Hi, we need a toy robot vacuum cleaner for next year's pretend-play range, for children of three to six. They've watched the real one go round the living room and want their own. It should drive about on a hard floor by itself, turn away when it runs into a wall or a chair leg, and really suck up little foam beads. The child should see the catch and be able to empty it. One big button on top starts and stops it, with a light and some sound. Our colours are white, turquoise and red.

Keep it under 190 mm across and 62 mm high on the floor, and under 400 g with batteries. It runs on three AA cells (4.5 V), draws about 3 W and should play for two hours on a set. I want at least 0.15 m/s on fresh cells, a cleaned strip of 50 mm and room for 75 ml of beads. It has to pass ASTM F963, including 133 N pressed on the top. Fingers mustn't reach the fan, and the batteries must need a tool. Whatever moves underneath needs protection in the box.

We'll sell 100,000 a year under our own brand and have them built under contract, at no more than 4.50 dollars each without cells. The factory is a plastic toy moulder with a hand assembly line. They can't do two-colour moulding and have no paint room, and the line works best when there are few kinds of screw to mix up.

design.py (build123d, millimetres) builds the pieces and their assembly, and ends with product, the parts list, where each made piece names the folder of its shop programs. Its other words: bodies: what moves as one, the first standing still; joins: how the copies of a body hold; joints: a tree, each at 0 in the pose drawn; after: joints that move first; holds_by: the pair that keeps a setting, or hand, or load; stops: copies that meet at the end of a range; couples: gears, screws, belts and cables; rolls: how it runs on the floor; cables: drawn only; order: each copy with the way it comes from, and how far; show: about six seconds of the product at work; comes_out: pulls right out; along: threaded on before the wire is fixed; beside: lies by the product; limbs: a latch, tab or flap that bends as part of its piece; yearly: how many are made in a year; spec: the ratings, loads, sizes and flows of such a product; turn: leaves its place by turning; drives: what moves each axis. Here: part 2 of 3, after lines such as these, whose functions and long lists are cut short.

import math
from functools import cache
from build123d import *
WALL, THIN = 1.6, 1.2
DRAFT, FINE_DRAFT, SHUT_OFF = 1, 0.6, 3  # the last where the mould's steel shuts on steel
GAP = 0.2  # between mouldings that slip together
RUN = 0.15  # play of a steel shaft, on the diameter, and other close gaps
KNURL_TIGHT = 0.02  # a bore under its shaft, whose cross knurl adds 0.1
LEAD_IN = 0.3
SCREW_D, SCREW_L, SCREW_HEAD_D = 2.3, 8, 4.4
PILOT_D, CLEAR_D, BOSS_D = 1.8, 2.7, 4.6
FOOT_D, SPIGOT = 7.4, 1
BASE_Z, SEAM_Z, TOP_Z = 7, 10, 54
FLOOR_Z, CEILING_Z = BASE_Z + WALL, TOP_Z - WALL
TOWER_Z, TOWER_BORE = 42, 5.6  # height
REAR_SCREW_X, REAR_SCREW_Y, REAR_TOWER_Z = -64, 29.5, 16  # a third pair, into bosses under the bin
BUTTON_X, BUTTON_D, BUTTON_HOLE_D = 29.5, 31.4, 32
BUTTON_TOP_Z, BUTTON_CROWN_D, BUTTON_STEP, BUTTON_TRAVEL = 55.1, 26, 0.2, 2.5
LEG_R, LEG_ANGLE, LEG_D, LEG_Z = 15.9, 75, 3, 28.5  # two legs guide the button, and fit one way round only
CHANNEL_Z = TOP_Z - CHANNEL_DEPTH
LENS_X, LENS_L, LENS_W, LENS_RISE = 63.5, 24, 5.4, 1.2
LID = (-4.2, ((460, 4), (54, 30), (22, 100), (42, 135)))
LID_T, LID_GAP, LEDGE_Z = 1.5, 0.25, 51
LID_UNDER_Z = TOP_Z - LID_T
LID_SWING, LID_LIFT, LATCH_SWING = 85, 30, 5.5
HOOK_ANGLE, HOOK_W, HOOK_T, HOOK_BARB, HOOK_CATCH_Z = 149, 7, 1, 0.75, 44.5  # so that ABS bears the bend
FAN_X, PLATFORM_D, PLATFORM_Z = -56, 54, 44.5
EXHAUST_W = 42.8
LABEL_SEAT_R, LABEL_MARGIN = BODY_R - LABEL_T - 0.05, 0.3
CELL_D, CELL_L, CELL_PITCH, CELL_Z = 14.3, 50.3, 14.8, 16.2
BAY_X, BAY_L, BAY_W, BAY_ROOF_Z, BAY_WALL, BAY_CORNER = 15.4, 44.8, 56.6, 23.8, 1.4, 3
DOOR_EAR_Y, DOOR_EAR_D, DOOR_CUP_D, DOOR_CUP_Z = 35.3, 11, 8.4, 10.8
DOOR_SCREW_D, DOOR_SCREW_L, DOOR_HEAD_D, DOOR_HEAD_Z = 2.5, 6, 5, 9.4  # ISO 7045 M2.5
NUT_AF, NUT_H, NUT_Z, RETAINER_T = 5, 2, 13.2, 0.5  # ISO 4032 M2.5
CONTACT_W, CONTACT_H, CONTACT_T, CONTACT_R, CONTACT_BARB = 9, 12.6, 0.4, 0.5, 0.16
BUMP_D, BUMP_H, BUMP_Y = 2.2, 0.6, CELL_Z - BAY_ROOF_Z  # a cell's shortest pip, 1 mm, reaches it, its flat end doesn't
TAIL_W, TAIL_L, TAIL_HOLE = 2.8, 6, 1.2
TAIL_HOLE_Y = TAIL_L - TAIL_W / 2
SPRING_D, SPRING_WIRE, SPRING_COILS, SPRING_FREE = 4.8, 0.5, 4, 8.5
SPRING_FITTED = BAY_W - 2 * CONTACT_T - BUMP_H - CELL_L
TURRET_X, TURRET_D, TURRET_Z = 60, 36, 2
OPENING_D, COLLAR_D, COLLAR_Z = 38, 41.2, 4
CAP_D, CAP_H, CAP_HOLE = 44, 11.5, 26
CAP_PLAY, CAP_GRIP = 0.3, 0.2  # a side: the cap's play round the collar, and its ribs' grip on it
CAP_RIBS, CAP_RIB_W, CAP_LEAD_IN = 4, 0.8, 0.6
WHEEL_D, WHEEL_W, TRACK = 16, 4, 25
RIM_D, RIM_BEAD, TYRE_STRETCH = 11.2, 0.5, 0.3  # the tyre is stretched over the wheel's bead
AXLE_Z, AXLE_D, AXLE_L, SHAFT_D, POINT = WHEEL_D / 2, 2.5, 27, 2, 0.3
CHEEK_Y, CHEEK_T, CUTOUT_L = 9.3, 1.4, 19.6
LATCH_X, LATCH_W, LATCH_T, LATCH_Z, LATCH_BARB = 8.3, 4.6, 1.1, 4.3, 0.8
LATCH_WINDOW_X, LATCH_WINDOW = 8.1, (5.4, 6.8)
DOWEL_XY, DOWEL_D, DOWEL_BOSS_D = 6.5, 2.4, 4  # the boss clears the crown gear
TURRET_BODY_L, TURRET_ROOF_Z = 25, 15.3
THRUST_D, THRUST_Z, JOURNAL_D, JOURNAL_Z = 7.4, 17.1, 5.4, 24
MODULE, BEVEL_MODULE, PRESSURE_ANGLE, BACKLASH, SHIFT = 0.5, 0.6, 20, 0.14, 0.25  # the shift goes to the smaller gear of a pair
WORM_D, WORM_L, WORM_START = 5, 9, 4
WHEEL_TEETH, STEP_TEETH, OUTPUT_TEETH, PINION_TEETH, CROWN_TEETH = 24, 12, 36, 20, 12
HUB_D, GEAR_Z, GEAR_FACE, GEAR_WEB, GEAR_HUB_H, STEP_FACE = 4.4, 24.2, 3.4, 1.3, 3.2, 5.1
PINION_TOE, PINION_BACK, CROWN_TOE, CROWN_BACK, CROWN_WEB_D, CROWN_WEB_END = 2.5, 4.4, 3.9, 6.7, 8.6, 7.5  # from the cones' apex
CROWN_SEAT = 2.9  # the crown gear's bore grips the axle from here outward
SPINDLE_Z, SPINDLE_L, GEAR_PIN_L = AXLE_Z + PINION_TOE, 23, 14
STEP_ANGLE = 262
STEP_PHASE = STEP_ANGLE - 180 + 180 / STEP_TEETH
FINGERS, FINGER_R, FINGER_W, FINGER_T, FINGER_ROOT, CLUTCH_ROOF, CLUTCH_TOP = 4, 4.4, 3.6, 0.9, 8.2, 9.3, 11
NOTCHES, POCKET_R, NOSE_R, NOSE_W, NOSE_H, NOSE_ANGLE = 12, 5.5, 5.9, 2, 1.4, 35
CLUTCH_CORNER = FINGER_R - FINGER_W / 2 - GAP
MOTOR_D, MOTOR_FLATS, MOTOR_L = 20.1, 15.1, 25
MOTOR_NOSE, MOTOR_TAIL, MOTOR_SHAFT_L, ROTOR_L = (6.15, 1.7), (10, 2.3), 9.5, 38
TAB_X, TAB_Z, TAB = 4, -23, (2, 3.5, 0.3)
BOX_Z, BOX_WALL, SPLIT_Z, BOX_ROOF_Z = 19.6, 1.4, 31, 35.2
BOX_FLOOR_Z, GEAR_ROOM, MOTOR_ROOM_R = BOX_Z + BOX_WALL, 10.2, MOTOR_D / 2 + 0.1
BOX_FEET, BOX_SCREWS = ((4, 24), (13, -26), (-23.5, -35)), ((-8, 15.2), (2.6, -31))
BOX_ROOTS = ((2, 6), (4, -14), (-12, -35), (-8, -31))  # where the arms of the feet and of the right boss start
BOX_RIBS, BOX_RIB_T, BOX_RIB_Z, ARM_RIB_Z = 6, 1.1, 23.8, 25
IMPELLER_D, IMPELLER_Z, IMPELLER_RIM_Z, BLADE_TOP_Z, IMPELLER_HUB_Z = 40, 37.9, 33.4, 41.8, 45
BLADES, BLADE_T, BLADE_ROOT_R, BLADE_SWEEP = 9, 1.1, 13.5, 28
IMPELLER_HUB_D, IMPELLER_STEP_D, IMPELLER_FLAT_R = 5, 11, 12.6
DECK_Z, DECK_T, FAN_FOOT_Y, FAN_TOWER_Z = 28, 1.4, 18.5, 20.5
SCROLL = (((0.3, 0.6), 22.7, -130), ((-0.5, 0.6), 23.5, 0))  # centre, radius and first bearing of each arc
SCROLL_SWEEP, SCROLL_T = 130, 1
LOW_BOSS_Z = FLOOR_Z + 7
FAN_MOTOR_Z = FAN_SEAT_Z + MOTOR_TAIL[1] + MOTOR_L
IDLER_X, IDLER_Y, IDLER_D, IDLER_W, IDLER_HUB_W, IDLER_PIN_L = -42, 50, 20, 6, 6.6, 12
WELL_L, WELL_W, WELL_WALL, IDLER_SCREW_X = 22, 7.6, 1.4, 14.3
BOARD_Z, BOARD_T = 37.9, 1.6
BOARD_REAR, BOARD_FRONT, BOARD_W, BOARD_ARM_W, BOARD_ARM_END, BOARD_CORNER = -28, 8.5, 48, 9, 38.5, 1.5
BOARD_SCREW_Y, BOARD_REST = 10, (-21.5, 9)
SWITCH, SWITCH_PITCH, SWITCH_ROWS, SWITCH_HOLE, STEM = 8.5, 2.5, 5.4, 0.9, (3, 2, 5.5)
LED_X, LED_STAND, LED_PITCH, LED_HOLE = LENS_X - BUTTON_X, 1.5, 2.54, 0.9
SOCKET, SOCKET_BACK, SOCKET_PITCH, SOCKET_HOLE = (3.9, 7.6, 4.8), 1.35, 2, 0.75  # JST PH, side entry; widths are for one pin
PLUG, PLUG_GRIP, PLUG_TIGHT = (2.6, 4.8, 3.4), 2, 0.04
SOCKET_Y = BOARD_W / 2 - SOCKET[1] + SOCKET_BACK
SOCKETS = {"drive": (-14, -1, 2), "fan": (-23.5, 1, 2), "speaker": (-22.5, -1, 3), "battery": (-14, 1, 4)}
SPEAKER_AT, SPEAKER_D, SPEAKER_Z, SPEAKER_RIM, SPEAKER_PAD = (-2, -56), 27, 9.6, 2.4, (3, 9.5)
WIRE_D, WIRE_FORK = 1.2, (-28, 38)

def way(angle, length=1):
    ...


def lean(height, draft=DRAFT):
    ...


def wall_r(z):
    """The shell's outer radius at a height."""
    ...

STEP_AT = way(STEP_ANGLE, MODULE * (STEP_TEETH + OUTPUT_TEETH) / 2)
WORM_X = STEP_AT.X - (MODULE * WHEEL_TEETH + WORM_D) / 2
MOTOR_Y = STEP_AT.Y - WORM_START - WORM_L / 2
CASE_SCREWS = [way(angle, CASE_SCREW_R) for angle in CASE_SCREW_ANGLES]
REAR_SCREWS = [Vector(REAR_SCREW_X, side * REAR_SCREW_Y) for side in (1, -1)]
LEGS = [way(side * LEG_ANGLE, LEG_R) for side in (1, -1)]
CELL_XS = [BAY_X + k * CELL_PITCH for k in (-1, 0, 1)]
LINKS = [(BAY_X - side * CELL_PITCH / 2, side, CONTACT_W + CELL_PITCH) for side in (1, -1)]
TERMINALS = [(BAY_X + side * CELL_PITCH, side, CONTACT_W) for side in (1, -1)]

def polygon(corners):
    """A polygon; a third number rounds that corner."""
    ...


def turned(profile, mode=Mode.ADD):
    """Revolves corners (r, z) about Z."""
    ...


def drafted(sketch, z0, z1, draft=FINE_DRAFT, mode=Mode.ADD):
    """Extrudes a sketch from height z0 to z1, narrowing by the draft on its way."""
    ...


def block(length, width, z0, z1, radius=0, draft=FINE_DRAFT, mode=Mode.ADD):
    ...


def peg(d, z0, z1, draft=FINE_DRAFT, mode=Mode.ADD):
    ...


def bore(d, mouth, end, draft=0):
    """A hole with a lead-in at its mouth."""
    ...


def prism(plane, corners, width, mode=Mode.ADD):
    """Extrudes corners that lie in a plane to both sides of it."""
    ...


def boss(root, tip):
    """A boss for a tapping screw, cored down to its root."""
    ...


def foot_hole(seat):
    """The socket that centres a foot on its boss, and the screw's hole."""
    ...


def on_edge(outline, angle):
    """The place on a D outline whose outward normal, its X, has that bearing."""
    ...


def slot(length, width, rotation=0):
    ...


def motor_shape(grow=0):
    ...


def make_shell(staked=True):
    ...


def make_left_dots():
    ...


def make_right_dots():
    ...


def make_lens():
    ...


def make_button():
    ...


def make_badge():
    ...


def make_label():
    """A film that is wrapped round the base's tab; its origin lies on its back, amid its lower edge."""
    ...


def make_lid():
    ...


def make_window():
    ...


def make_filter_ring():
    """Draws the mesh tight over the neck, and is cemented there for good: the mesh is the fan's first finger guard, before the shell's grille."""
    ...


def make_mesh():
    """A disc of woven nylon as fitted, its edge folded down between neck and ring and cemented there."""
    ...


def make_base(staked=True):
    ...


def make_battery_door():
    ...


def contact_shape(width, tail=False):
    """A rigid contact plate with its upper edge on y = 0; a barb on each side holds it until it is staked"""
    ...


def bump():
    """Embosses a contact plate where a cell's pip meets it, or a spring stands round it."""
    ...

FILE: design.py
@cache
def make_link_contact():
    with BuildPart() as contact:
        with BuildSketch() as blank:
            Polygon(*contact_shape(CONTACT_W + CELL_PITCH), align=None)
            fillet(blank.vertices().group_by(Axis.Y)[0], CONTACT_R)
        extrude(amount=CONTACT_T)
        with Locations((CELL_PITCH / 2, BUMP_Y), (-CELL_PITCH / 2, BUMP_Y)):
            bump()
    return contact.part


@cache
def make_end_contact():
    with BuildPart() as contact:
        with BuildSketch() as blank:
            Polygon(*contact_shape(CONTACT_W, tail=True), align=None)
            fillet(blank.vertices().group_by(Axis.Y)[0] + blank.vertices().group_by(Axis.Y)[-1], CONTACT_R)
            with Locations((0, TAIL_HOLE_Y)):
                Circle(TAIL_HOLE / 2, mode=Mode.SUBTRACT)
        extrude(amount=CONTACT_T)
        with Locations((0, BUMP_Y)):
            bump()
    return contact.part


@cache
def make_cell_spring():
    """A coil that presses its cell with 5 to 7 N; the tube is its envelope as fitted"""
    with BuildPart() as spring:
        peg(SPRING_D, 0, SPRING_FITTED, 0)
        peg(SPRING_D - 2 * SPRING_WIRE, 0, SPRING_FITTED, 0, Mode.SUBTRACT)
    return spring.part


@cache
def make_turret_cap():
    """The guard that is pushed over the collar for packing; it lies on its face."""
    r, seat, grip = CAP_D / 2, COLLAR_D / 2 + CAP_PLAY, COLLAR_D / 2 - CAP_GRIP
    with BuildPart() as cap:
        turned([(CAP_HOLE / 2, 0), (r - GAP, 0, 2.2), (r, CAP_H), (seat + LEAD_IN, CAP_H), (seat, CAP_H - LEAD_IN), (seat - GAP, 1.4, 0.8), (CAP_HOLE / 2, 1.4)])
        with PolarLocations(0, CAP_RIBS):
            prism(Plane.XZ, [(seat + GAP, 1), (seat + GAP, CAP_H - GAP), (grip + LEAD_IN, CAP_H - GAP), (grip, CAP_H - CAP_LEAD_IN), (grip - 0.1, 1)], CAP_RIB_W)
    return cap.part


@cache
def make_idler_wheel():
    r, half, hub, inner = IDLER_D / 2, IDLER_W / 2, IDLER_HUB_W / 2, (SHAFT_D + RUN) / 2
    side = [(inner, hub - LEAD_IN), (inner + LEAD_IN, hub), (2.4, hub), (2.5, 0.8), (r - 1.7, 0.8), (r - 1.5, half), (r - 0.2, half, 1)]
    with BuildPart() as idler:
        turned(side + [(r, 0)] + [(p[0], -p[1], *p[2:]) for p in reversed(side)])
    return idler.part


@cache
def make_idler_hood():
    """Covers an idler and holds its pin down with two fingers"""
    axle_z, top = IDLER_D / 2, LOW_BOSS_Z + WALL
    with BuildPart() as hood:
        with Locations((0, 0, axle_z)):
            Cylinder(WELL_L / 2 + WELL_WALL, 2 * WELL_W, rotation=(90, 0, 0))
        block(2 * WELL_L, WELL_W + 2 * WELL_WALL, LOW_BOSS_Z, 2 * IDLER_D, draft=DRAFT, mode=Mode.INTERSECT)
        drafted(slot(2 * IDLER_SCREW_X + FOOT_D, WELL_W + 2 * WELL_WALL + 2.6), LOW_BOSS_Z, top, 0)
        with BuildPart(mode=Mode.SUBTRACT):
            with Locations((0, 0, axle_z)):
                Cylinder(WELL_L / 2, 2 * WELL_W, rotation=(90, 0, 0))
            block(2 * WELL_L, WELL_W, LOW_BOSS_Z, 2 * IDLER_D, draft=DRAFT, mode=Mode.INTERSECT)
        with Locations(*[(0, side * (WELL_W + IDLER_PIN_L) / 4) for side in (1, -1)]):
            block(SHAFT_D, (IDLER_PIN_L - WELL_W) / 2 - GAP, LOW_BOSS_Z, axle_z + SHAFT_D / 2, draft=DRAFT)
        with Locations((IDLER_SCREW_X, 0), (-IDLER_SCREW_X, 0)):
            peg(CLEAR_D, LOW_BOSS_Z, top, 0, Mode.SUBTRACT)
    return hood.part


# Gears

def flank(teeth, shift=0, module=MODULE):
    """Radius and half angle, in radians, along an involute tooth from its flared root to its tip."""
    pitch, pressure = module * teeth / 2, math.radians(PRESSURE_ANGLE)
    base, root, tip = pitch * math.cos(pressure), pitch + (shift - 1.25) * module, pitch + (shift + 1) * module
    half = (math.pi / 2 + 2 * shift * math.tan(pressure)) / teeth - BACKLASH / (4 * pitch) + math.tan(pressure) - pressure
    radii = [base + (tip - base) * k / 4 for k in range(5)]
    involute = [(r, half - math.tan(a := math.acos(min(base / r, 1))) + a) for r in radii]
    return [(root, half * base / root)] + involute


def toothed(teeth, side, phase=0):
    """A gear's outline from one flank, with a tooth's middle at the bearing phase."""
    with BuildSketch() as gear:
        with BuildLine():
            for k in range(teeth):
                middle, pitch = phase + 360 * k / teeth, 360 / teeth
                up, down = ([way(middle + sign * math.degrees(a), r) for r, a in side] for sign in (-1, 1))
                for points in (up, down):
                    Line(*points[:2])
                    Spline(*points[1:])
                ThreePointArc(up[-1], way(middle, side[-1][0]), down[-1])
                ThreePointArc(down[0], way(middle + pitch / 2, side[0][0]), way(middle + pitch - math.degrees(side[0][1]), side[0][0]))
        make_face()
    return gear.sketch


def bevel_teeth(teeth, mate, shift, toe, back, phase=0):
    """Straight bevel teeth about Z with their apex at the origin, from the spur gear of their back cone."""
    cone, distance = math.atan2(teeth, mate), BEVEL_MODULE * math.hypot(teeth, mate) / 2
    sin, cos = math.sin(cone), math.cos(cone)
    slopes = [(r * cos / (distance / cos - r * sin), a / cos) for r, a in flank(teeth / cos, shift, BEVEL_MODULE)]
    sections = [Pos(0, 0, z) * toothed(teeth, [(slope * z, a) for slope, a in slopes], phase) for z in (toe, back)]
    loft(sections, ruled=True)
    peg(BEVEL_MODULE * (teeth + 2 * (1 + shift) * cos), toe - 1, back + 1, 0, Mode.INTERSECT)


@cache
def make_worm():
    lead, tip, root = math.pi * MODULE, WORM_D / 2 + MODULE + GAP, WORM_D / 2 - 1.25 * MODULE
    wide, narrow = (lead / 4 + BACKLASH / 4 + lean(r - WORM_D / 2, PRESSURE_ANGLE) for r in (tip, root))
    with BuildPart() as groove:
        with BuildSketch(Plane.XZ):
            Polygon((root, -narrow), (tip, -wide), (tip, wide), (root, narrow), align=None)
        sweep(path=Edge.make_helix(lead, lead, WORM_D / 2), is_frenet=True)
    with BuildPart() as worm:
        Cylinder(WORM_D / 2 + MODULE, WORM_L, rotation=(0, 0, 130), align=(Align.CENTER, Align.CENTER, Align.MIN))
        for k in range(-4, 3):
            add(Pos(0, 0, WORM_L / 2 + (k + 0.5) * lead) * groove.part, mode=Mode.SUBTRACT)
        bore(SHAFT_D - KNURL_TIGHT, 0, WORM_L)
    return worm.part


@cache
def make_step_gear():
    """The worm wheel, with straight teeth, on top of the pinion that drives the output gear."""
    top = STEP_FACE + GEAR_FACE
    with BuildPart() as gear:
        drafted(toothed(STEP_TEETH, flank(STEP_TEETH, SHIFT), STEP_PHASE), 0, STEP_FACE, 0)
        drafted(toothed(WHEEL_TEETH, flank(WHEEL_TEETH), 180 / WHEEL_TEETH), STEP_FACE, top, 0)
        turned([(HUB_D / 2 - 0.1, top), (4, top), (3.9, top - 2.2), (HUB_D / 2, top - 2.2)], Mode.SUBTRACT)
        peg(HUB_D - GAP, top, top + LEAD_IN, 0)
        bore(SHAFT_D + RUN, 0, top + LEAD_IN)
    return gear.part


def nose_shape(tip_r, width):
    """A finger's nose, or the notch that it lies in, pointing along X."""
    knee = tip_r - lean(width / 2 - 0.1, NOSE_ANGLE)
    return polygon([(FINGER_R - GAP, -width / 2), (knee, -width / 2), (tip_r, -0.1), (tip_r, 0.1), (knee, width / 2), (FINGER_R - GAP, width / 2)])


@cache
def make_output_gear():
    """Runs loose on the spindle, and drives the clutch by the notches round its pocket."""
    top = LEAD_IN + GEAR_FACE
    with BuildPart() as gear:
        drafted(toothed(OUTPUT_TEETH, flank(OUTPUT_TEETH, -SHIFT)), LEAD_IN, top, 0)
        peg(THRUST_D, 0, LEAD_IN, 0)
        bore(2 * POCKET_R, top, GEAR_WEB)
        with PolarLocations(0, NOTCHES):
            drafted(nose_shape(NOSE_R + 0.05, NOSE_W + GAP), GEAR_WEB, top, 0, Mode.SUBTRACT)
        peg(HUB_D, GEAR_HUB_H, GEAR_WEB, -DRAFT)
        bore(SHAFT_D + RUN, 0, GEAR_HUB_H)
    return gear.part


@cache
def make_clutch():
    """The worm locks itself, so these fingers give, either way, when a child pushes the toy along or holds its turret.
    It is pressed on until the spindle's end bottoms in it, which sets the turret's end float; its top runs in the cover."""
    tip, r = GEAR_WEB + RUN, HUB_D / 2
    with BuildPart() as clutch:
        block(2 * FINGER_R, 2 * FINGER_R, FINGER_ROOT, CLUTCH_ROOF, CLUTCH_CORNER, 0)
        turned([(0, GEAR_HUB_H + RUN), (r - 0.05, GEAR_HUB_H + RUN), (r, FINGER_ROOT), (r, CLUTCH_TOP - GAP), (r - GAP, CLUTCH_TOP), (0, CLUTCH_TOP)])
        with PolarLocations(0, FINGERS):
            add(clutch_finger(tip))
        bore(SHAFT_D - KNURL_TIGHT, GEAR_HUB_H + RUN, SPINDLE_Z + SPINDLE_L - GEAR_Z)
    return clutch.part


def clutch_finger(tip):
    """A flat, tapered finger. It stands unbent in its notch, so that it doesn't creep, and gives 0.4 under 3 N."""
    out = lean(FINGER_ROOT - tip - NOSE_H, FINE_DRAFT)
    with BuildPart() as finger:
        prism(Plane.XZ, [(FINGER_R - FINGER_T - out, FINGER_ROOT), (FINGER_R, FINGER_ROOT), (FINGER_R + out, tip + NOSE_H), (FINGER_R + out, tip),
                         (FINGER_R - FINGER_T + out, tip)], 2 * FINGER_W)
        block(4 * FINGER_R, FINGER_W, FINGER_ROOT, tip, draft=SHUT_OFF, mode=Mode.INTERSECT)
        drafted(nose_shape(NOSE_R, NOSE_W), tip, tip + NOSE_H, 0)
    return finger.part


@cache
def make_turret_pinion():
    """Pressed flush with the spindle's end, so that an anvil can back the spindle while the clutch goes on."""
    top = TURRET_ROOF_Z - AXLE_Z - 0.1
    with BuildPart() as pinion:
        bevel_teeth(PINION_TEETH, CROWN_TEETH, -SHIFT, PINION_TOE, PINION_BACK)
        peg(HUB_D, top, PINION_BACK, -DRAFT)
        bore(SHAFT_D - KNURL_TIGHT, top, PINION_TOE)
    return pinion.part


@cache
def make_crown_gear():
    """Its sleeve reaches from cheek to cheek, so that it sets its own mesh and the axle's end float."""
    end, r = CHEEK_Y - CHEEK_T - 0.1, (AXLE_D - KNURL_TIGHT) / 2
    with BuildPart() as crown:
        bevel_teeth(CROWN_TEETH, PINION_TEETH, SHIFT, CROWN_TOE, CROWN_BACK, 180 / CROWN_TEETH)
        peg(CROWN_WEB_D, CROWN_BACK, CROWN_WEB_END, 0)
        peg(HUB_D + GAP, CROWN_WEB_END, end, 0)
        peg(HUB_D, CROWN_TOE + 1, -end)
        turned([(0, end), (r, end), (r, CROWN_SEAT), (r + lean(CROWN_SEAT + end, FINE_DRAFT), -end), (0, -end)], Mode.SUBTRACT)
    return crown.part


def shaft(length, d=SHAFT_D):
    with BuildPart() as pin:
        r = d / 2
        turned([(0, 0), (r - POINT, 0), (r, POINT), (r, length - POINT), (r - POINT, length), (0, length)])
    return pin.part


@cache
def make_axle():
    """Knurled under the wheels and the crown gear."""
    return shaft(AXLE_L, AXLE_D)


@cache
def make_spindle():
    """Knurled under the pinion and the clutch."""
    return shaft(SPINDLE_L)


# Turret

def rim_profile(r):
    """The wheel's rim with its bead, from the inner side to the outer."""
    return [(r, -WHEEL_W / 2), (r, -0.9), (r + RIM_BEAD, -0.4), (r + RIM_BEAD, 0.4), (r, 0.9), (r, WHEEL_W / 2)]


@cache
def make_drive_wheel():
    """A hard wheel, pressed on until the axle's end bottoms in it."""
    r, half, hub = RIM_D / 2, WHEEL_W / 2, TRACK / 2 - CHEEK_Y - LEAD_IN
    with BuildPart() as wheel:
        turned([(0, -hub), (2.5, -hub), (2.6, -0.7), (r - 1.3, -0.7), (r - THIN, -half), *rim_profile(r), (r - THIN, half), (r - 1.3, 0.7), (2.6, 0.7), (2.5, half), (0, half)])
        bore(AXLE_D - KNURL_TIGHT, -hub, (AXLE_L - TRACK) / 2)
    return wheel.part


@cache
def make_tyre():
    r, half = WHEEL_D / 2, WHEEL_W / 2
    with BuildPart() as tyre:
        turned([*rim_profile(RIM_D / 2 - TYRE_STRETCH), (r, half, 1.6), (r, -half, 1.6)])
    return tyre.part


@cache
def make_turret_plate():
    """The turret's lower half: a dish with two wheel cut-outs, two latch windows and two dowel holes."""
    r, floor = TURRET_D / 2, TURRET_Z + THIN
    cutouts = [(0, side * (CHEEK_Y + 10)) for side in (1, -1)]
    with BuildPart() as hollow:
        turned([(0, floor), (r - 5, floor), (r - THIN - 0.1, floor + 1.2), (r - THIN, AXLE_Z), (0, AXLE_Z)])
        with Locations(*cutouts):
            block(CUTOUT_L + 2 * CHEEK_T, 20 + 2 * CHEEK_T, AXLE_Z, TURRET_Z, 2.5 + CHEEK_T, -FINE_DRAFT, Mode.SUBTRACT)
    with BuildPart() as plate:
        turned([(0, TURRET_Z), (r - 4.8, TURRET_Z), (r - 0.1, TURRET_Z + 1.5, 0.6), (r, AXLE_Z), (0, AXLE_Z)])
        with Locations(*cutouts):
            block(CUTOUT_L, 20, AXLE_Z, 0, 2.5, -FINE_DRAFT, Mode.SUBTRACT)
        add(hollow.part, mode=Mode.SUBTRACT)
        with PolarLocations(math.sqrt(2) * DOWEL_XY, 2, 45):
            peg(DOWEL_BOSS_D, AXLE_Z, floor, -DRAFT)
            bore(DOWEL_D + 0.1, AXLE_Z, TURRET_Z, -FINE_DRAFT)
        with PolarLocations(0, 2):
            inner, outer = LATCH_X + RUN, LATCH_WINDOW_X + LATCH_WINDOW[0] / 2 + THIN
            with Locations(((inner + outer) / 2, 0)):
                block(outer - inner, LATCH_WINDOW[1] + 2 * THIN, floor, LATCH_Z + THIN, draft=0)
        add(latch_windows(), mode=Mode.SUBTRACT)
        with Locations((0, 0, AXLE_Z)):
            Cylinder((AXLE_D + RUN) / 2, 2 * r, rotation=(90, 0, 0), mode=Mode.SUBTRACT)
    return plate.part


@cache
def latch_windows():
    with BuildPart() as windows:
        with PolarLocations(LATCH_WINDOW_X, 2):
            block(*LATCH_WINDOW, LATCH_Z, TURRET_Z - 1, draft=-SHUT_OFF)
    return windows.part


@cache
def barb_windows():
    """The windows in the turret's roof through which the mould reaches the latches' barbs"""
    with BuildPart() as windows:
        with PolarLocations(0, 2):
            top, catch = THRUST_Z + 1, LATCH_Z - 0.05
            prism(Plane.XZ, [(LATCH_X, catch), (LATCH_X + 1.3, catch), (LATCH_X + 2.1, top), (LATCH_X - lean(top - catch, FINE_DRAFT), top)], 2 * LATCH_W)
        block(2 * TURRET_BODY_L, LATCH_W, TURRET_Z + LEAD_IN, top, draft=-SHUT_OFF, mode=Mode.INTERSECT)
    return windows.part


@cache
def make_turret_body():
    """The turret's upper half, with the journal on which it swivels"""
    top, tip = TURRET_ROOF_Z + CHEEK_T, TURRET_Z + LEAD_IN
    with BuildPart() as latch:
        prism(Plane.XZ, [(LATCH_X - LATCH_T - 0.3, top), (LATCH_X + LATCH_BARB, top), (LATCH_X + LATCH_BARB, LATCH_Z - 0.45), (LATCH_X - 0.1, tip), (LATCH_X - LATCH_T, tip)], 2 * LATCH_W)
        block(2 * TURRET_BODY_L, LATCH_W, tip, top, draft=-SHUT_OFF, mode=Mode.INTERSECT)
    with BuildPart() as body:
        block(TURRET_BODY_L, 2 * CHEEK_Y, AXLE_Z, top, 3)
        block(TURRET_BODY_L - 2 * CHEEK_T, 2 * (CHEEK_Y - CHEEK_T), AXLE_Z, TURRET_ROOF_Z, 3 - CHEEK_T, mode=Mode.SUBTRACT)
        with PolarLocations(0, 2):
            add(latch.part)
            with Locations((DOWEL_XY, DOWEL_XY + 0.3)):
                block(DOWEL_D + GAP, DOWEL_D + 0.8, AXLE_Z, TURRET_ROOF_Z, draft=-FINE_DRAFT)
            with Locations((DOWEL_XY, DOWEL_XY)):
                turned([(0, AXLE_Z), (DOWEL_D / 2, AXLE_Z), (DOWEL_D / 2, AXLE_Z - 2.6), (DOWEL_D / 2 - LEAD_IN, AXLE_Z - 3), (0, AXLE_Z - 3)])
        add(barb_windows(), mode=Mode.SUBTRACT)
        r = JOURNAL_D / 2
        turned([(0, top), (THRUST_D / 2, top), (THRUST_D / 2, THRUST_Z), (r, THRUST_Z), (r - 0.06, JOURNAL_Z - LEAD_IN), (r - LEAD_IN, JOURNAL_Z), (0, JOURNAL_Z)])
        bore(SHAFT_D + RUN, TURRET_ROOF_Z, JOURNAL_Z)
        with Locations((0, 0, AXLE_Z)):
            Cylinder((AXLE_D + RUN) / 2, TURRET_D, rotation=(90, 0, 0), mode=Mode.SUBTRACT)
    return body.part


# Gearbox

MOTOR_ROOM_X = (WORM_X - MOTOR_FLATS / 2 - RUN, WORM_X + MOTOR_FLATS / 2 + RUN)
MOTOR_REAR_Y = MOTOR_Y - MOTOR_L - RUN


def gearbox_shape():
    left, right, rear = MOTOR_ROOM_X[0] - BOX_WALL, MOTOR_ROOM_X[1] + BOX_WALL, MOTOR_REAR_Y - BOX_WALL
    front = GEAR_ROOM + BOX_WALL
    with BuildSketch() as shape:
        Polygon((left, rear), (right, rear), (right, MOTOR_Y), (front, MOTOR_Y), (front, front), (left, front), align=None)
        fillet(shape.vertices().group_by(Axis.Y)[-1], GEAR_ROOM)
        fillet(shape.vertices().filter_by(lambda corner: corner.Y < 0), 1)
    return shape.sketch


def motor_notches(upward, mode=Mode.ADD):
    """The seats of the motor's nose and tail, and the window for its tabs, in the cover (1) or the case (-1)."""
    for d, y in ((MOTOR_NOSE[0], MOTOR_Y), (MOTOR_TAIL[0], MOTOR_REAR_Y)):
        with Locations((WORM_X, y, SPLIT_Z)):
            Cylinder(d / 2 + 0.03, 4, rotation=(90, 0, 0), mode=mode)
    with Locations((MOTOR_ROOM_X[0], MOTOR_Y + TAB_Z + 0.8)):
        block(5, 5, SPLIT_Z, SPLIT_Z + upward * (TAB_X + 2), draft=SHUT_OFF, mode=mode)


def gear_room_shape():
    left, rear = MOTOR_ROOM_X[0], MOTOR_Y + BOX_WALL
    with BuildSketch() as room:
        Polygon((left, rear), (GEAR_ROOM, rear), (GEAR_ROOM, GEAR_ROOM), (left, GEAR_ROOM), align=None)
        fillet(room.vertices().group_by(Axis.Y)[-1], GEAR_ROOM - BOX_WALL)
    return room.sketch


def gearbox_rooms(gear_z, motor_z):
    """Cuts one half's rooms for gears and motor, from the split to those heights."""
    left, right = MOTOR_ROOM_X
    drafted(gear_room_shape(), SPLIT_Z, gear_z, mode=Mode.SUBTRACT)
    with Locations((WORM_X, (MOTOR_Y + MOTOR_REAR_Y) / 2)):
        block(right - left, MOTOR_Y - MOTOR_REAR_Y + GAP, SPLIT_Z, motor_z, mode=Mode.SUBTRACT)
    motor_notches(math.copysign(1, motor_z - SPLIT_Z), Mode.SUBTRACT)


@cache
def make_gearbox_case():
    """Ribs lead a child's weight from the turret's bearing into the walls, and from these to the feet."""
    skirt_z, r = FLOOR_Z + WALL + GAP, OPENING_D / 2
    with BuildPart() as ribs:
        with PolarLocations(r / 2 + 2, BOX_RIBS, STEP_ANGLE):
            block(r + 2, BOX_RIB_T, BOX_RIB_Z, BOX_FLOOR_Z, draft=-FINE_DRAFT)
        drafted(gear_room_shape(), BOX_FLOOR_Z, SPLIT_Z, 0, Mode.INTERSECT)
    with BuildPart() as case:
        turned([(0, BOX_Z), (r - RUN, BOX_Z), (r, skirt_z), (r + 1.1, skirt_z), (r + 1.25, BOX_FLOOR_Z), (0, BOX_FLOOR_Z)])
        with BuildSketch() as floor:
            add(gearbox_shape())
            for at, root in zip(BOX_FEET + BOX_SCREWS[1:], BOX_ROOTS):
                SlotArc(Edge.make_line(at, root), FOOT_D + 1)
        drafted(floor.sketch, BOX_Z, BOX_FLOOR_Z, 0)
        with BuildSketch() as arms:
            for at, root in zip(BOX_FEET, BOX_ROOTS):
                SlotArc(Edge.make_line(at, root), FOOT_D + 1)
            Circle(r + 0.5, mode=Mode.SUBTRACT)
        drafted(arms.sketch, BOX_Z - SPIGOT, BOX_Z, 0)
        for at, root in zip(BOX_FEET, BOX_ROOTS):
            with BuildSketch() as rim:
                SlotArc(Edge.make_line(at, root), FOOT_D + 1)
                SlotArc(Edge.make_line(at, root), FOOT_D + 1 - 2 * THIN, mode=Mode.SUBTRACT)
            drafted(rim.sketch, BOX_FLOOR_Z, ARM_RIB_Z)
        drafted(gearbox_shape(), BOX_FLOOR_Z, SPLIT_Z)
        with Locations(*BOX_FEET):
            peg(FOOT_D, BOX_Z - SPIGOT, BOX_Z + WALL, 0)
            foot_hole(BOX_Z)
        for at, angle in zip(BOX_SCREWS, (270, 180)):
            with Locations(Pos(*at) * Rot(0, 0, angle)):
                with Locations((3, 0)):
                    block(2.6, THIN, SPLIT_Z - GAP, BOX_FLOOR_Z, draft=-FINE_DRAFT)
                boss(BOX_FLOOR_Z, SPLIT_Z + SPIGOT)
        gearbox_rooms(BOX_FLOOR_Z, SPLIT_Z - MOTOR_ROOM_R)
        add(ribs.part)
        # Bearing of the turret, and socket of the step gear's pin
        peg(JOURNAL_D + 3, GEAR_Z, BOX_FLOOR_Z, -DRAFT)
        peg(JOURNAL_D + 3, THRUST_Z, BOX_Z, -DRAFT)
        bore(JOURNAL_D + RUN, THRUST_Z, GEAR_Z, 0.5)
        with Locations(STEP_AT):
            peg(HUB_D, GEAR_Z, BOX_FLOOR_Z, -DRAFT)
            bore(SHAFT_D + 0.1, GEAR_Z, BOX_FLOOR_Z)
    return case.part

@cache
def make_gearbox_cover():
    motor_top = SPLIT_Z + MOTOR_ROOM_R
    sockets = (((0, 0), HUB_D + RUN, GEAR_Z + CLUTCH_ROOF + LEAD_IN), (STEP_AT, SHAFT_D + 0.1, GEAR_Z + STEP_FACE + GEAR_FACE + LEAD_IN + GAP))
    with BuildPart() as cover:
        drafted(gearbox_shape(), SPLIT_Z, motor_top + BOX_WALL)
        with Locations((0, MOTOR_Y + BOX_WALL + 20)):
            block(60, 40, BOX_ROOF_Z + BOX_WALL, motor_top + 2, draft=-FINE_DRAFT, mode=Mode.SUBTRACT)
        with Locations((MOTOR_ROOM_X[1] + BOX_WALL + 10 - GAP, MOTOR_Y + 3)):
            block(20, 10, BOX_ROOF_Z + BOX_WALL, motor_top + 2, draft=-FINE_DRAFT, mode=Mode.SUBTRACT)
        with Locations(*BOX_SCREWS):
            peg(FOOT_D + 1, SPLIT_Z, SPLIT_Z + SPIGOT + WALL, 0)
            foot_hole(SPLIT_Z + SPIGOT)
        gearbox_rooms(BOX_ROOF_Z, motor_top)
        for at, d, mouth in sockets:
            with Locations(at):
                peg(d + 2 * THIN, mouth, BOX_ROOF_Z, -DRAFT)
                bore(d, mouth, BOX_ROOF_Z + 0.4)
    return cover.part


# Fan

@cache
def make_fan_housing():
    """A deck that closes the fan chamber, with the scroll, the motor's sleeve and two bosses that are screwed from below."""
    deck_top, scroll_top, sleeve = DECK_Z + DECK_T, PLATFORM_Z - WALL - LEAD_IN, Rot(0, 0, 90) * motor_shape(1.7)
    with BuildPart() as housing:
        with BuildSketch() as deck:
            Circle(PLATFORM_D / 2 - WALL - 0.1)
            Rectangle(PLATFORM_D, EXHAUST_W - 0.4, align=(Align.MAX, Align.CENTER))
            with Locations((-FAN_X, 0)):
                Circle(wall_r(deck_top) - WALL - 2 * GAP, mode=Mode.INTERSECT)
        drafted(deck.sketch, DECK_Z, deck_top, 0)
        with BuildSketch() as scroll:
            SlotArc(Wire([Edge.make_circle(r, Plane(centre), first, first + SCROLL_SWEEP) for centre, r, first in SCROLL]), SCROLL_T)
        drafted(scroll.sketch, scroll_top, deck_top, -DRAFT)
        drafted(sleeve, deck_top, FAN_MOTOR_Z + GAP + THIN, DRAFT)
        drafted(sleeve, DECK_Z, LOW_BOSS_Z + 0.5, DRAFT)
        block(1, 2 * FAN_FOOT_Y, FAN_TOWER_Z + SPIGOT + 0.5, DECK_Z, draft=-FINE_DRAFT)
        drafted(Rot(0, 0, 90) * motor_shape(0.1), FAN_MOTOR_Z + GAP, LOW_BOSS_Z, -DRAFT, Mode.SUBTRACT)
        bore(MOTOR_NOSE[0] + RUN, FAN_MOTOR_Z + GAP, FAN_MOTOR_Z + 2)
        with Locations((0, FAN_FOOT_Y), (0, -FAN_FOOT_Y)):
            boss(DECK_Z, FAN_TOWER_Z)
    return housing.part


@cache
def make_impeller():
    """A dished disc with backward-curved blades; it turns anticlockwise, seen from above."""
    r, hub, step, knee = IMPELLER_D / 2, IMPELLER_HUB_D / 2, IMPELLER_STEP_D / 2, IMPELLER_FLAT_R + 3.4
    top, rim = IMPELLER_Z + THIN, IMPELLER_RIM_Z + THIN
    with BuildPart() as blades:
        with BuildSketch() as plan:
            with PolarLocations(0, BLADES):
                middle = way(-0.4 * BLADE_SWEEP, (BLADE_ROOT_R + r) / 2)
                SlotArc(Edge.make_three_point_arc(way(0, BLADE_ROOT_R), middle, way(-BLADE_SWEEP, r - BLADE_T)), BLADE_T)
        drafted(plan.sketch, BLADE_TOP_Z, IMPELLER_RIM_Z + 0.5, -DRAFT)
        turned([(0, 0), (knee + 0.3, 0), (knee + 0.3, rim - 0.6), (IMPELLER_FLAT_R + 0.3, top - 0.6), (0, top - 0.6)], Mode.SUBTRACT)
    with BuildPart() as impeller:
        turned([(0, IMPELLER_Z), (IMPELLER_FLAT_R, IMPELLER_Z), (knee, IMPELLER_RIM_Z), (r, IMPELLER_RIM_Z), (r, rim), (knee + 0.6, rim), (IMPELLER_FLAT_R + 0.6, top),
                (step, top), (step - GAP, top + 1), (hub + RUN, top + 1), (hub, IMPELLER_HUB_Z, 0.6), (0, IMPELLER_HUB_Z)])
        add(blades.part)
        bore(SHAFT_D - KNURL_TIGHT, IMPELLER_Z, FAN_MOTOR_Z + MOTOR_SHAFT_L)
    return impeller.part


# Board, about the switch

def board_corners(inset=0):
    side = [(BOARD_REAR + inset, BOARD_W / 2), (BOARD_FRONT - inset, BOARD_W / 2), (BOARD_FRONT - inset, BOARD_ARM_W / 2), (BOARD_ARM_END - inset, BOARD_ARM_W / 2)]
    return [(x, inset - y) for x, y in side] + [(x, y - inset) for x, y in reversed(side)]


def board_shape():
    with BuildSketch() as shape:
        Polygon(*board_corners(), align=None)
        fillet(shape.vertices(), BOARD_CORNER)
    return shape.sketch


SWITCH_PINS = [(k * SWITCH_PITCH, side * SWITCH_ROWS / 2) for side in (1, -1) for k in (-1, 0, 1)]
BOARD_HOLES = [((0, side * BOARD_SCREW_Y), CLEAR_D) for side in (1, -1)] + [((BOARD_REST[0], side * BOARD_REST[1]), 2.1) for side in (1, -1)]
BOARD_HOLES += [((at.X, at.Y), LEG_D + 1) for at in LEGS]


def socket_pins(pins):
    return [(k - (pins - 1) / 2) * SOCKET_PITCH for k in range(pins)]


@cache
def make_board():
    leads = [(at, SWITCH_HOLE) for at in SWITCH_PINS] + [((LED_X + side * LED_PITCH / 2, 0), LED_HOLE) for side in (1, -1)]
    leads += [((x + at, side * SOCKET_Y), SOCKET_HOLE) for x, side, pins in SOCKETS.values() for at in socket_pins(pins)]
    with BuildPart() as board:
        with BuildSketch():
            add(board_shape())
            for at, d in BOARD_HOLES + leads:
                with Locations(at):
                    Circle(d / 2, mode=Mode.SUBTRACT)
        extrude(amount=BOARD_T)
    return board.part


# Bought parts, to their catalogue sizes

@cache
def make_motor():
    with BuildPart() as motor:
        drafted(motor_shape(), -MOTOR_L, 0, 0)
        peg(MOTOR_NOSE[0], 0, MOTOR_NOSE[1], 0)
        peg(MOTOR_TAIL[0], -MOTOR_L, -MOTOR_L - MOTOR_TAIL[1], 0)
        peg(SHAFT_D + 0.04, MOTOR_NOSE[1], -MOTOR_L - MOTOR_TAIL[1], 0, Mode.SUBTRACT)
        with Locations(*[(side * TAB_X, (MOTOR_FLATS + TAB[1]) / 2, TAB_Z) for side in (1, -1)]):
            Box(*TAB)
    return motor.part


@cache
def make_motor_rotor():
    """The rotor's shaft, without its knurl and windings"""
    with BuildPart() as rotor:
        r = SHAFT_D / 2
        turned([(0, MOTOR_SHAFT_L - ROTOR_L), (r, MOTOR_SHAFT_L - ROTOR_L), (r, MOTOR_SHAFT_L - GAP), (r - GAP, MOTOR_SHAFT_L), (0, MOTOR_SHAFT_L)])
    return rotor.part


@cache
def make_motor_capacitor():
    """A ceramic disc across the motor's tabs, in the motor's coordinates."""
    with BuildPart() as capacitor:
        with Locations((0, MOTOR_FLATS / 2 + 1.3, TAB_Z + TAB[2] / 2 + 0.25)):
            Cylinder(2, 2, rotation=(90, 0, 0))
            Box(2 * TAB_X + 1, 0.5, 0.5)
    return capacitor.part


@cache
def make_switch():
    with BuildPart() as switch:
        block(SWITCH, SWITCH, 0, SWITCH, draft=0)
        block(STEM[0] + 0.1, STEM[1] + 0.1, SWITCH, SWITCH - 4 - BUTTON_TRAVEL, draft=0, mode=Mode.SUBTRACT)
        with Locations(*SWITCH_PINS):
            peg(0.7, 0, -3, 0)
    return switch.part


@cache
def make_switch_stem():
    with BuildPart() as stem:
        block(STEM[0], STEM[1], SWITCH - 4, SWITCH + STEM[2], draft=0)
    return stem.part


@cache
def make_lamp():
    with BuildPart() as lamp:
        turned([(0, 0), (1.9, 0), (1.9, 1), (1.5, 1), (1.5, 5.16, 1.4), (0, 5.16)])
        with Locations((LED_PITCH / 2, 0), (-LED_PITCH / 2, 0)):
            block(0.5, 0.5, 0, -3.5, draft=0)
    return lamp.part


@cache
def make_socket(pins):
    """Its mouth looks along +Y; its origin lies amid its pins."""
    (width, depth, height), more = SOCKET, (pins - 1) * SOCKET_PITCH
    with BuildPart() as socket:
        with Locations((0, depth / 2 - SOCKET_BACK)):
            block(width + more, depth, 0, height, draft=0)
        with Locations((0, depth - SOCKET_BACK - PLUG[1] / 2, height / 2)):
            Box(PLUG[0] + more, *PLUG[1:], mode=Mode.SUBTRACT)
            with Locations((0, 0, height / 2)):
                Box(1.2, PLUG[1], 2, mode=Mode.SUBTRACT)
        with Locations(*[(x, 0) for x in socket_pins(pins)]):
            block(0.5, 0.5, 0, -3.4, draft=0)
    return socket.part


@cache
def make_plug(pins):
    """In its socket's coordinates, with the rib that keys it."""
    mouth, middle, more = SOCKET[1] - SOCKET_BACK, SOCKET[2] / 2, (pins - 1) * SOCKET_PITCH
    with BuildPart() as plug:
        with Locations((0, mouth - PLUG[1] / 2, middle)):
            Box(PLUG[0] + more + PLUG_TIGHT, *PLUG[1:])
            with Locations((0, 0, PLUG[2] / 2)):
                Box(1.1, PLUG[1], 1.2)
        with Locations((0, mouth + PLUG_GRIP / 2, middle)):
            Box(3.8 + more, PLUG_GRIP, 4.5)
    return plug.part


@cache
def make_speaker():
    r = SPEAKER_D / 2
    with BuildPart() as speaker:
        turned([(0, 1), (r - 1.5, 0), (r, 0), (r, SPEAKER_RIM), (7, SPEAKER_RIM), (7, 5.5), (0, 5.5)])
        with Locations(*[(side * SPEAKER_PAD[0], SPEAKER_PAD[1]) for side in (1, -1)]):
            block(2.5, 2.5, SPEAKER_RIM, SPEAKER_RIM + 0.6, draft=0)
    return speaker.part


@cache
def make_cell():
    r = CELL_D / 2
    with BuildPart() as cell:
        turned([(0, 0), (r, 0, 0.5), (r, CELL_L - 1.2, 0.5), (2.55, CELL_L - 1.2), (2.55, CELL_L), (0, CELL_L)])
    return cell.part


def pan_screw(d, length, head_d, head_h, point):
    with BuildPart() as screw:
        turned([(0, -length), (d / 2 - point / 2, -length), (d / 2, point - length), (d / 2, 0), (head_d / 2, 0), (head_d / 2, head_h, head_h / 2), (0, head_h)])
        with PolarLocations(0, 2, angular_range=180):
            prism(Plane.XZ, [(-head_d / 4, head_h), (0, 0.3), (head_d / 4, head_h)], 0.5, Mode.SUBTRACT)
    return screw.part


@cache
def make_screw():
    return pan_screw(SCREW_D, SCREW_L, SCREW_HEAD_D, 1.9, 1.8)


@cache
def make_door_screw():
    return pan_screw(DOOR_SCREW_D, DOOR_SCREW_L, DOOR_HEAD_D, 2.1, 0.3)


@cache
def make_door_nut():
    with BuildPart() as nut:
        with BuildSketch():
            RegularPolygon(NUT_AF / 2, 6, major_radius=False)
            Circle(DOOR_SCREW_D / 2, mode=Mode.SUBTRACT)
        extrude(amount=NUT_H)
    return nut.part


@cache
def make_screw_retainer():
    with BuildPart() as washer:
        peg(DOOR_HEAD_D, 0, RETAINER_T, 0)
        peg(DOOR_SCREW_D, 0, RETAINER_T, 0, Mode.SUBTRACT)
    return washer.part


# Places
ALONG_Y, FLIPPED = Rot(-90, 0, 0), Rot(180, 0, 0)
TURRET, FAN, BOARD = Pos(TURRET_X, 0), Pos(FAN_X, 0), Pos(BUTTON_X, 0, BOARD_Z)
AXLE, ON_BOARD = TURRET * Pos(0, 0, AXLE_Z), BOARD * Pos(0, 0, BOARD_T)
DRIVE_SHAFT = TURRET * Pos(WORM_X, MOTOR_Y, SPLIT_Z) * ALONG_Y
MOTORS = [DRIVE_SHAFT * Rot(0, 0, 90), FAN * Pos(0, 0, FAN_MOTOR_Z) * Rot(0, 0, -90)]
WHEELS = [AXLE * Rot(-90 * side, 0, 0) * Pos(0, 0, TRACK / 2) for side in (1, -1)]
IDLERS = [Pos(IDLER_X, side * IDLER_Y) for side in (1, -1)]
PLUGS = {name: ON_BOARD * Pos(x, side * SOCKET_Y) * Rot(0, 0, 90 - 90 * side) for name, (x, side, _) in SOCKETS.items()}
CELLS = [Pos(x, 0, CELL_Z) * Rot(-90 * side, 0, 0) * Pos(0, 0, CONTACT_T - BAY_W / 2) for x, side in zip(CELL_XS, (1, -1, 1))]
CONTACTS = [Pos(x, side * BAY_W / 2, BAY_ROOF_Z) * Rot(0, 0, 90 - 90 * side) * Rot(90, 0, 0) for x, side, _ in LINKS + TERMINALS]
DOOR_SCREW = Pos(BAY_X, DOOR_EAR_Y)
SPEAKER = Pos(*SPEAKER_AT, SPEAKER_Z)
CAP_AT = (18, 108, 0)

if __name__ == "__main__":
    assembly = Compound(children=[
        Location() * make_base(),  # Base-1
        Location() * make_shell(),  # Shell-1
        Location() * make_badge(),  # Badge-1
        Pos(LABEL_SEAT_R, 0, SEAM_Z) * Rot(0, -DRAFT, 0) * Plane.YZ.location * make_label(),  # Label-1
        Location() * make_left_dots(),  # Left dots-1
        Location() * make_right_dots(),  # Right dots-1
        Pos(LENS_X, 0) * make_lens(),  # Lens-1
        Pos(BUTTON_X, 0) * make_button(),  # Button-1
        Location() * make_lid(),  # Lid-1
        Location() * make_window(),  # Window-1
        FAN * make_filter_ring(),  # Filter ring-1
        FAN * make_mesh(),  # Filter mesh-1
        FAN * make_fan_housing(),  # Fan housing-1
        FAN * make_impeller(),  # Impeller-1
        *[place * make_motor() for place in MOTORS],  # Motor
        *[place * make_motor_rotor() for place in MOTORS],  # Motor rotor
        *[place * make_motor_capacitor() for place in MOTORS],  # Motor capacitor
        TURRET * make_gearbox_case(),  # Gearbox case-1
        TURRET * make_gearbox_cover(),  # Gearbox cover-1
        DRIVE_SHAFT * Pos(0, 0, WORM_START) * make_worm(),  # Worm-1
        TURRET * Pos(STEP_AT.X, STEP_AT.Y, BOX_FLOOR_Z) * shaft(GEAR_PIN_L),  # Gear pin-1
        TURRET * Pos(STEP_AT.X, STEP_AT.Y, GEAR_Z) * make_step_gear(),  # Step gear-1
        TURRET * Pos(0, 0, GEAR_Z) * Rot(0, 0, STEP_ANGLE) * make_output_gear(),  # Output gear-1
        TURRET * Pos(0, 0, GEAR_Z) * Rot(0, 0, STEP_ANGLE) * make_clutch(),  # Clutch-1
        TURRET * Pos(0, 0, SPINDLE_Z) * make_spindle(),  # Spindle-1
        AXLE * make_turret_pinion(),  # Turret pinion-1
        TURRET * make_turret_body(),  # Turret body-1
        TURRET * make_turret_plate(),  # Turret plate-1
        AXLE * ALONG_Y * Pos(0, 0, -AXLE_L / 2) * make_axle(),  # Axle-1
        AXLE * ALONG_Y * make_crown_gear(),  # Crown gear-1
        *[place * make_drive_wheel() for place in WHEELS],  # Drive wheel
        *[place * make_tyre() for place in WHEELS],  # Tyre
        *[place * Pos(0, 0, IDLER_D / 2) * ALONG_Y * make_idler_wheel() for place in IDLERS],  # Idler wheel
        *[place * Pos(0, -IDLER_PIN_L / 2, IDLER_D / 2) * ALONG_Y * shaft(IDLER_PIN_L) for place in IDLERS],  # Idler pin
        *[place * make_idler_hood() for place in IDLERS],  # Idler hood
        BOARD * make_board(),  # Board-1
        ON_BOARD * make_switch(),  # Switch-1
        ON_BOARD * make_switch_stem(),  # Switch stem-1
        ON_BOARD * Pos(LED_X, 0, LED_STAND) * make_lamp(),  # Lamp-1
        *[PLUGS[name] * make_socket(SOCKETS[name][2]) for name in ("drive", "fan")],  # Socket
        *[PLUGS[name] * make_plug(SOCKETS[name][2]) for name in ("drive", "fan")],  # Plug
        PLUGS["speaker"] * make_socket(SOCKETS["speaker"][2]),  # Speaker socket-1
        PLUGS["speaker"] * make_plug(SOCKETS["speaker"][2]),  # Speaker plug-1
        PLUGS["battery"] * make_socket(SOCKETS["battery"][2]),  # Battery socket-1
        PLUGS["battery"] * make_plug(SOCKETS["battery"][2]),  # Battery plug-1
        SPEAKER * make_speaker(),  # Speaker-1
        *[place * make_link_contact() for place in CONTACTS[:2]],  # Link contact
        *[place * make_end_contact() for place in CONTACTS[2:]],  # End contact
        *[place * make_cell_spring() for place in CELLS],  # Cell spring
        *[place * Pos(0, 0, SPRING_FITTED) * make_cell() for place in CELLS],  # Cell
        Pos(BAY_X, 0) * make_battery_door(),  # Battery door-1
        DOOR_SCREW * Pos(0, 0, DOOR_HEAD_Z) * FLIPPED * make_door_screw(),  # Door screw-1
        DOOR_SCREW * Pos(0, 0, DOOR_CUP_Z) * make_screw_retainer(),  # Screw retainer-1
        DOOR_SCREW * Pos(0, 0, NUT_Z) * make_door_nut(),  # Door nut-1
        *[Pos(at.X, at.Y, TOWER_Z - WALL) * FLIPPED * make_screw() for at in CASE_SCREWS],  # Case screw
        *[Pos(at.X, at.Y, REAR_TOWER_Z - WALL) * FLIPPED * make_screw() for at in REAR_SCREWS],  # Case screw
        *[TURRET * Pos(x, y, SPLIT_Z + SPIGOT + WALL) * make_screw() for x, y in BOX_SCREWS],  # Cover screw
        *[TURRET * Pos(x, y, BOX_Z + WALL) * make_screw() for x, y in BOX_FEET],  # Gearbox screw
        *[FAN * Pos(0, side * FAN_FOOT_Y, FAN_TOWER_Z - WALL) * FLIPPED * make_screw() for side in (1, -1)],  # Fan screw
        *[place * Pos(k * IDLER_SCREW_X, 0, LOW_BOSS_Z + WALL) * make_screw() for place in IDLERS for k in (1, -1)],  # Hood screw
        *[ON_BOARD * Pos(0, side * BOARD_SCREW_Y) * make_screw() for side in (1, -1)],  # Board screw
        Pos(*CAP_AT) * make_turret_cap(),  # Turret cap-1
    ])


WHITE, RED, TURQUOISE, AMBER, SMOKED = "#f4f1e2 plastic", "#e8341f plastic", "#74d3d6 plastic", "#e39a2c plastic", "#5a4a34 clear"
MOTOR = "brushed DC motor 130 size, 4.5 V 1.5 W, 9600 rpm, knurled shaft"
PUSH_SWITCH = "latching push switch 8.5 x 8.5, two poles, 30 V 0.1 A, 2.5 mm travel"
UP, DOWN, SIDEWAYS = [0, 0, 1], [0, 0, -1], [0, 1, 0]


def made(name, material, finish, **words):
    return {name: {"folder": name.lower().replace(" ", "_"), "material": material, "finish": finish, **words}}


def copies(name, count):
    return [f"{name}-{k + 1}" for k in range(count)]


def put(names, towards, travel):
    return {"put": [names] if isinstance(names, str) else names, "from": towards, "travel": travel}


def group(name, first, *steps):
    return {"group": name, "steps": [{"put": [first] if isinstance(first, str) else first}, *steps]}


def spot(place, x=0, y=0, z=0):
    return [round(v, 2) for v in (place * Pos(x, y, z)).position]


def wire(colour, *points):
    return {"d": WIRE_D, "finish": colour + " plastic", "through": [["body", list(at), list(heading)] for at, heading in points]}


def from_plug(name, k):
    """Where a wire leaves a plug; k is -1 for the rear one and 1 for the front one."""
    x, side, pins = SOCKETS[name]
    return (BUTTON_X + x + k * socket_pins(pins)[-1], side * (BOARD_W / 2 + PLUG_GRIP), BOARD_Z + BOARD_T + SOCKET[2] / 2), (0, side, 0)


def motor_tab(motor, side):
    return spot(MOTORS[motor], side * TAB_X, MOTOR_FLATS / 2 + TAB[1], TAB_Z)


def lid_latch(name, side):
    place = on_edge(LID, side * HOOK_ANGLE)
    x, y, _ = spot(place)
    return {"name": name, "of": "Lid-1", "box": [[x - 4, y - 5, HOOK_CATCH_Z - 4], [x + 4, y + 5, LEDGE_Z - 0.1]], "at": spot(place, -HOOK_T / 2, 0, LID_UNDER_Z),
            "axis": [round(v, 4) for v in way(side * HOOK_ANGLE + 90)], "range": [0, LATCH_SWING]}


RUN_TURN = 720
TAIL_Z = BAY_ROOF_Z + TAIL_HOLE_Y + TAIL_HOLE / 2
SOCKET_COPIES, PLUG_COPIES = ([*copies(kind, 2), f"Speaker {kind.lower()}-1", f"Battery {kind.lower()}-1"] for kind in ("Socket", "Plug"))

product = {
    "name": "Toy robot vacuum cleaner",
    "yearly": 100000,
    "pieces": {
        **made("Base", "ABS", RED, set=True), **made("Shell", "ABS", WHITE, set=True), **made("Badge", "ABS", RED),
        **made("Label", "PET", "#4fb08c plastic"),
        **made("Left dots", "ABS", TURQUOISE), **made("Right dots", "ABS", TURQUOISE), **made("Lens", "PC", SMOKED),
        **made("Button", "ABS", RED), **made("Lid", "ABS", TURQUOISE), **made("Window", "PC", SMOKED),
        **made("Filter ring", "ABS", TURQUOISE), **made("Fan housing", "ABS", WHITE), **made("Impeller", "PP", TURQUOISE),
        **made("Gearbox case", "ABS", AMBER), **made("Gearbox cover", "ABS", AMBER),
        **made("Worm", "acetal (POM)", "white plastic"), **made("Step gear", "PA6", "white plastic"), **made("Output gear", "acetal (POM)", "white plastic"),
        **made("Clutch", "acetal (POM)", "white plastic"), **made("Turret pinion", "PA6", "white plastic"), **made("Crown gear", "acetal (POM)", "white plastic"),
        **made("Spindle", "cold-heading steel C10C", "nickel"), **made("Axle", "cold-heading steel C10C", "nickel"),
        **made("Turret body", "acetal (POM)", "black plastic"), **made("Turret plate", "acetal (POM)", "black plastic"),
        **made("Drive wheel", "acetal (POM)", "black plastic"), **made("Tyre", "TPE", "#3a3632 rubber"),
        **made("Idler wheel", "PP", "black plastic"), **made("Idler hood", "ABS", RED),
        **made("Battery door", "ABS", RED), **made("Turret cap", "PP", RED),
        **made("Link contact", "steel DC01", "nickel"), **made("End contact", "steel DC01", "nickel"), **made("Cell spring", "spring steel", "nickel"),
        **made("Board", "FR4", "green"),
        "Filter mesh": {"bought": "woven nylon filter mesh, 20 mesh, disc 38", "material": "fabric", "finish": "white plastic", "grams": 0.1},
        "Motor": {"bought": MOTOR, "material": "steel", "finish": "zinc steel", "grams": 16},
        "Motor rotor": {"bought": MOTOR, "material": "steel", "finish": "steel", "grams": 0.9},
        "Motor capacitor": {"bought": "ceramic disc suppression capacitor 100 nF 50 V", "finish": "#c8853a plastic", "grams": 0.2},
        "Switch": {"bought": PUSH_SWITCH, "finish": "grey plastic", "grams": 0.8},
        "Switch stem": {"bought": PUSH_SWITCH, "finish": "blue plastic", "grams": 0.1},
        "Lamp": {"bought": "LED 3", "finish": "red plastic"},
        **{name: {"bought": f"JST PH socket S{SOCKETS[lead][2]}B-PH-K, 2 A", "finish": "white plastic", "grams": SOCKETS[lead][2] / 10}
           for name, lead in (("Socket", "fan"), ("Speaker socket", "speaker"), ("Battery socket", "battery"))},
        **{name: {"bought": f"JST PH plug PHR-{SOCKETS[lead][2]}, keyed, 2 A", "finish": "white plastic", "grams": SOCKETS[lead][2] / 20}
           for name, lead in (("Plug", "fan"), ("Speaker plug", "speaker"), ("Battery plug", "battery"))},
        "Speaker": {"bought": "mylar speaker 27 mm, 32 ohm 0.25 W", "finish": "zinc steel", "grams": 5},
        "Cell": {"bought": "CELL AA", "grams": 23},
        "Gear pin": {"bought": f"ISO2338 {SHAFT_D}x{GEAR_PIN_L}"}, "Idler pin": {"bought": f"ISO2338 {SHAFT_D}x{IDLER_PIN_L}"},
        "Door screw": {"bought": f"ISO7045 M{DOOR_SCREW_D}x{DOOR_SCREW_L}"}, "Door nut": {"bought": f"ISO4032 M{DOOR_SCREW_D}"},
        "Screw retainer": {"bought": "nylon retaining washer for captive screw M2.5", "material": "PA6", "finish": "white plastic", "grams": 0.01,
                           "threads": [{"male": False, "d": DOOR_SCREW_D, "pitch": 0.45, "from": [0, 0, 0], "to": [0, 0, RETAINER_T]}]},
        **{name + " screw": {"bought": f"TAPPING {SCREW_D}x{SCREW_L}"} for name in ("Case", "Cover", "Gearbox", "Fan", "Hood", "Board")},
    },
    "bodies": {
        "body": ["Base-1"],
        "turret": ["Turret body-1", "Turret plate-1"],
        "axle": ["Axle-1", "Crown gear-1", *copies("Drive wheel", 2), *copies("Tyre", 2)],
        "spindle": ["Spindle-1", "Turret pinion-1", "Clutch-1", "Output gear-1"],
        "step gear": ["Step gear-1"],
        "drive rotor": ["Motor rotor-1", "Worm-1"],
        "fan": ["Motor rotor-2", "Impeller-1"],
        "left idler": ["Idler wheel-1"], "right idler": ["Idler wheel-2"],
        "button": ["Button-1", "Switch stem-1"],
        "lid": ["Lid-1", "Window-1"],
    },
    "joins": [
        *[[name, "Shell-1", "stake"] for name in ("Left dots-1", "Right dots-1", "Lens-1")],
        ["Label-1", "Base-1", "glue"],
        ["Window-1", "Lid-1", "snap"], ["Turret plate-1", "Turret body-1", "snap"],
        ["Filter mesh-1", "Shell-1", "glue"], ["Filter ring-1", "Shell-1", "glue"],  # solvent cement, which joins ring and neck through the weave
        ["Button-1", "Switch stem-1", "rests"],  # its flange keeps it in the shell
        ["Worm-1", "Motor rotor-1", "press"], ["Impeller-1", "Motor rotor-2", "press"],
        *[[name, "Spindle-1", "press"] for name in ("Turret pinion-1", "Clutch-1")],
        *[[name, "Axle-1", "press"] for name in ("Crown gear-1", *copies("Drive wheel", 2))],
        *[[tyre, wheel, "press"] for tyre, wheel in zip(copies("Tyre", 2), copies("Drive wheel", 2))],
        *[[name, "Base-1", "stake"] for name in ("Door nut-1", "Speaker-1", *copies("Link contact", 2), *copies("End contact", 2))],
        *[[spring, plate, "solder"] for spring, plate in zip(copies("Cell spring", 3), ("End contact-2", "Link contact-1", "Link contact-2"))],
        *[[name, "Board-1", "solder"] for name in ("Switch-1", "Lamp-1", *SOCKET_COPIES)],
        *[[plug, socket, "press"] for plug, socket in zip(PLUG_COPIES, SOCKET_COPIES)],  # the plug's own friction lock
        *[[capacitor, motor, "solder"] for capacitor, motor in zip(copies("Motor capacitor", 2), copies("Motor", 2))],
    ],
    "joints": [
        # While the wheels roll, their grip keeps the turret's heading; when the body is blocked they slip, and the spindle carries it round.
        # The turret's journal runs in the gearbox case, but its swivel is counted from the spindle that runs through it
        {"name": "spindle", "type": "hinge", "on": "body", "moves": "spindle", "at": spot(TURRET, z=GEAR_Z), "axis": UP},
        {"name": "swivel", "type": "hinge", "on": "spindle", "moves": "turret", "at": spot(TURRET, z=THRUST_Z + 2), "axis": UP},
        {"name": "axle", "type": "hinge", "on": "turret", "moves": "axle", "at": spot(AXLE), "axis": SIDEWAYS},
        {"name": "step gear", "type": "hinge", "on": "body", "moves": "step gear", "at": spot(TURRET, STEP_AT.X, STEP_AT.Y, GEAR_Z + STEP_FACE), "axis": UP},
        {"name": "drive rotor", "type": "hinge", "on": "body", "moves": "drive rotor", "at": spot(DRIVE_SHAFT), "axis": SIDEWAYS},
        {"name": "fan", "type": "hinge", "on": "body", "moves": "fan", "at": spot(MOTORS[1]), "axis": UP},
        *[{"name": name, "type": "hinge", "on": "body", "moves": name, "at": spot(place, z=IDLER_D / 2), "axis": SIDEWAYS}
          for name, place in zip(("left idler", "right idler"), IDLERS)],
        {"name": "button", "type": "slide", "on": "body", "moves": "button", "at": [BUTTON_X, 0, CHANNEL_Z], "axis": UP, "range": [-BUTTON_TRAVEL, 0],
         "holds_by": ["Switch-1", "Switch stem-1"]},  # the switch latches it, returns it and stops it at both ends
        # The lid has no pin: its tongues rock in their slots, and it lifts out once it is tipped up.
        {"name": "lid", "type": "turn-slide", "on": "body", "moves": "lid", "at": [LID[0], 0, TOP_Z], "axis": UP, "about": SIDEWAYS, "range": {"turn": [0, LID_SWING], "slide": [0, LID_LIFT]}, "comes_out": True,
         "holds_by": "hand", "after": {"left latch": LATCH_SWING, "right latch": LATCH_SWING, "lid.turn": LID_SWING}},
    ],
    "limbs": [lid_latch("left latch", 1), lid_latch("right latch", -1)],
    "stops": [{"joint": "button", "at": -BUTTON_TRAVEL, "between": ["Switch stem-1", "Switch-1"]}],
    "couples": [
        {"follows": "axle", "drive": "swivel", "ratio": PINION_TEETH / CROWN_TEETH, "between": ["Crown gear-1", "Turret pinion-1"]},
        {"follows": "step gear", "drive": "spindle", "ratio": -OUTPUT_TEETH / STEP_TEETH, "between": ["Step gear-1", "Output gear-1"]},
        {"follows": "drive rotor", "drive": "step gear", "ratio": WHEEL_TEETH, "between": ["Worm-1", "Step gear-1"]},
    ],
    "rolls": {"along": [1, 0, 0], "driven_by": "axle", "wheels": [["axle", *copies("Tyre", 2)], ["left idler", "Idler wheel-1"], ["right idler", "Idler wheel-2"]]},
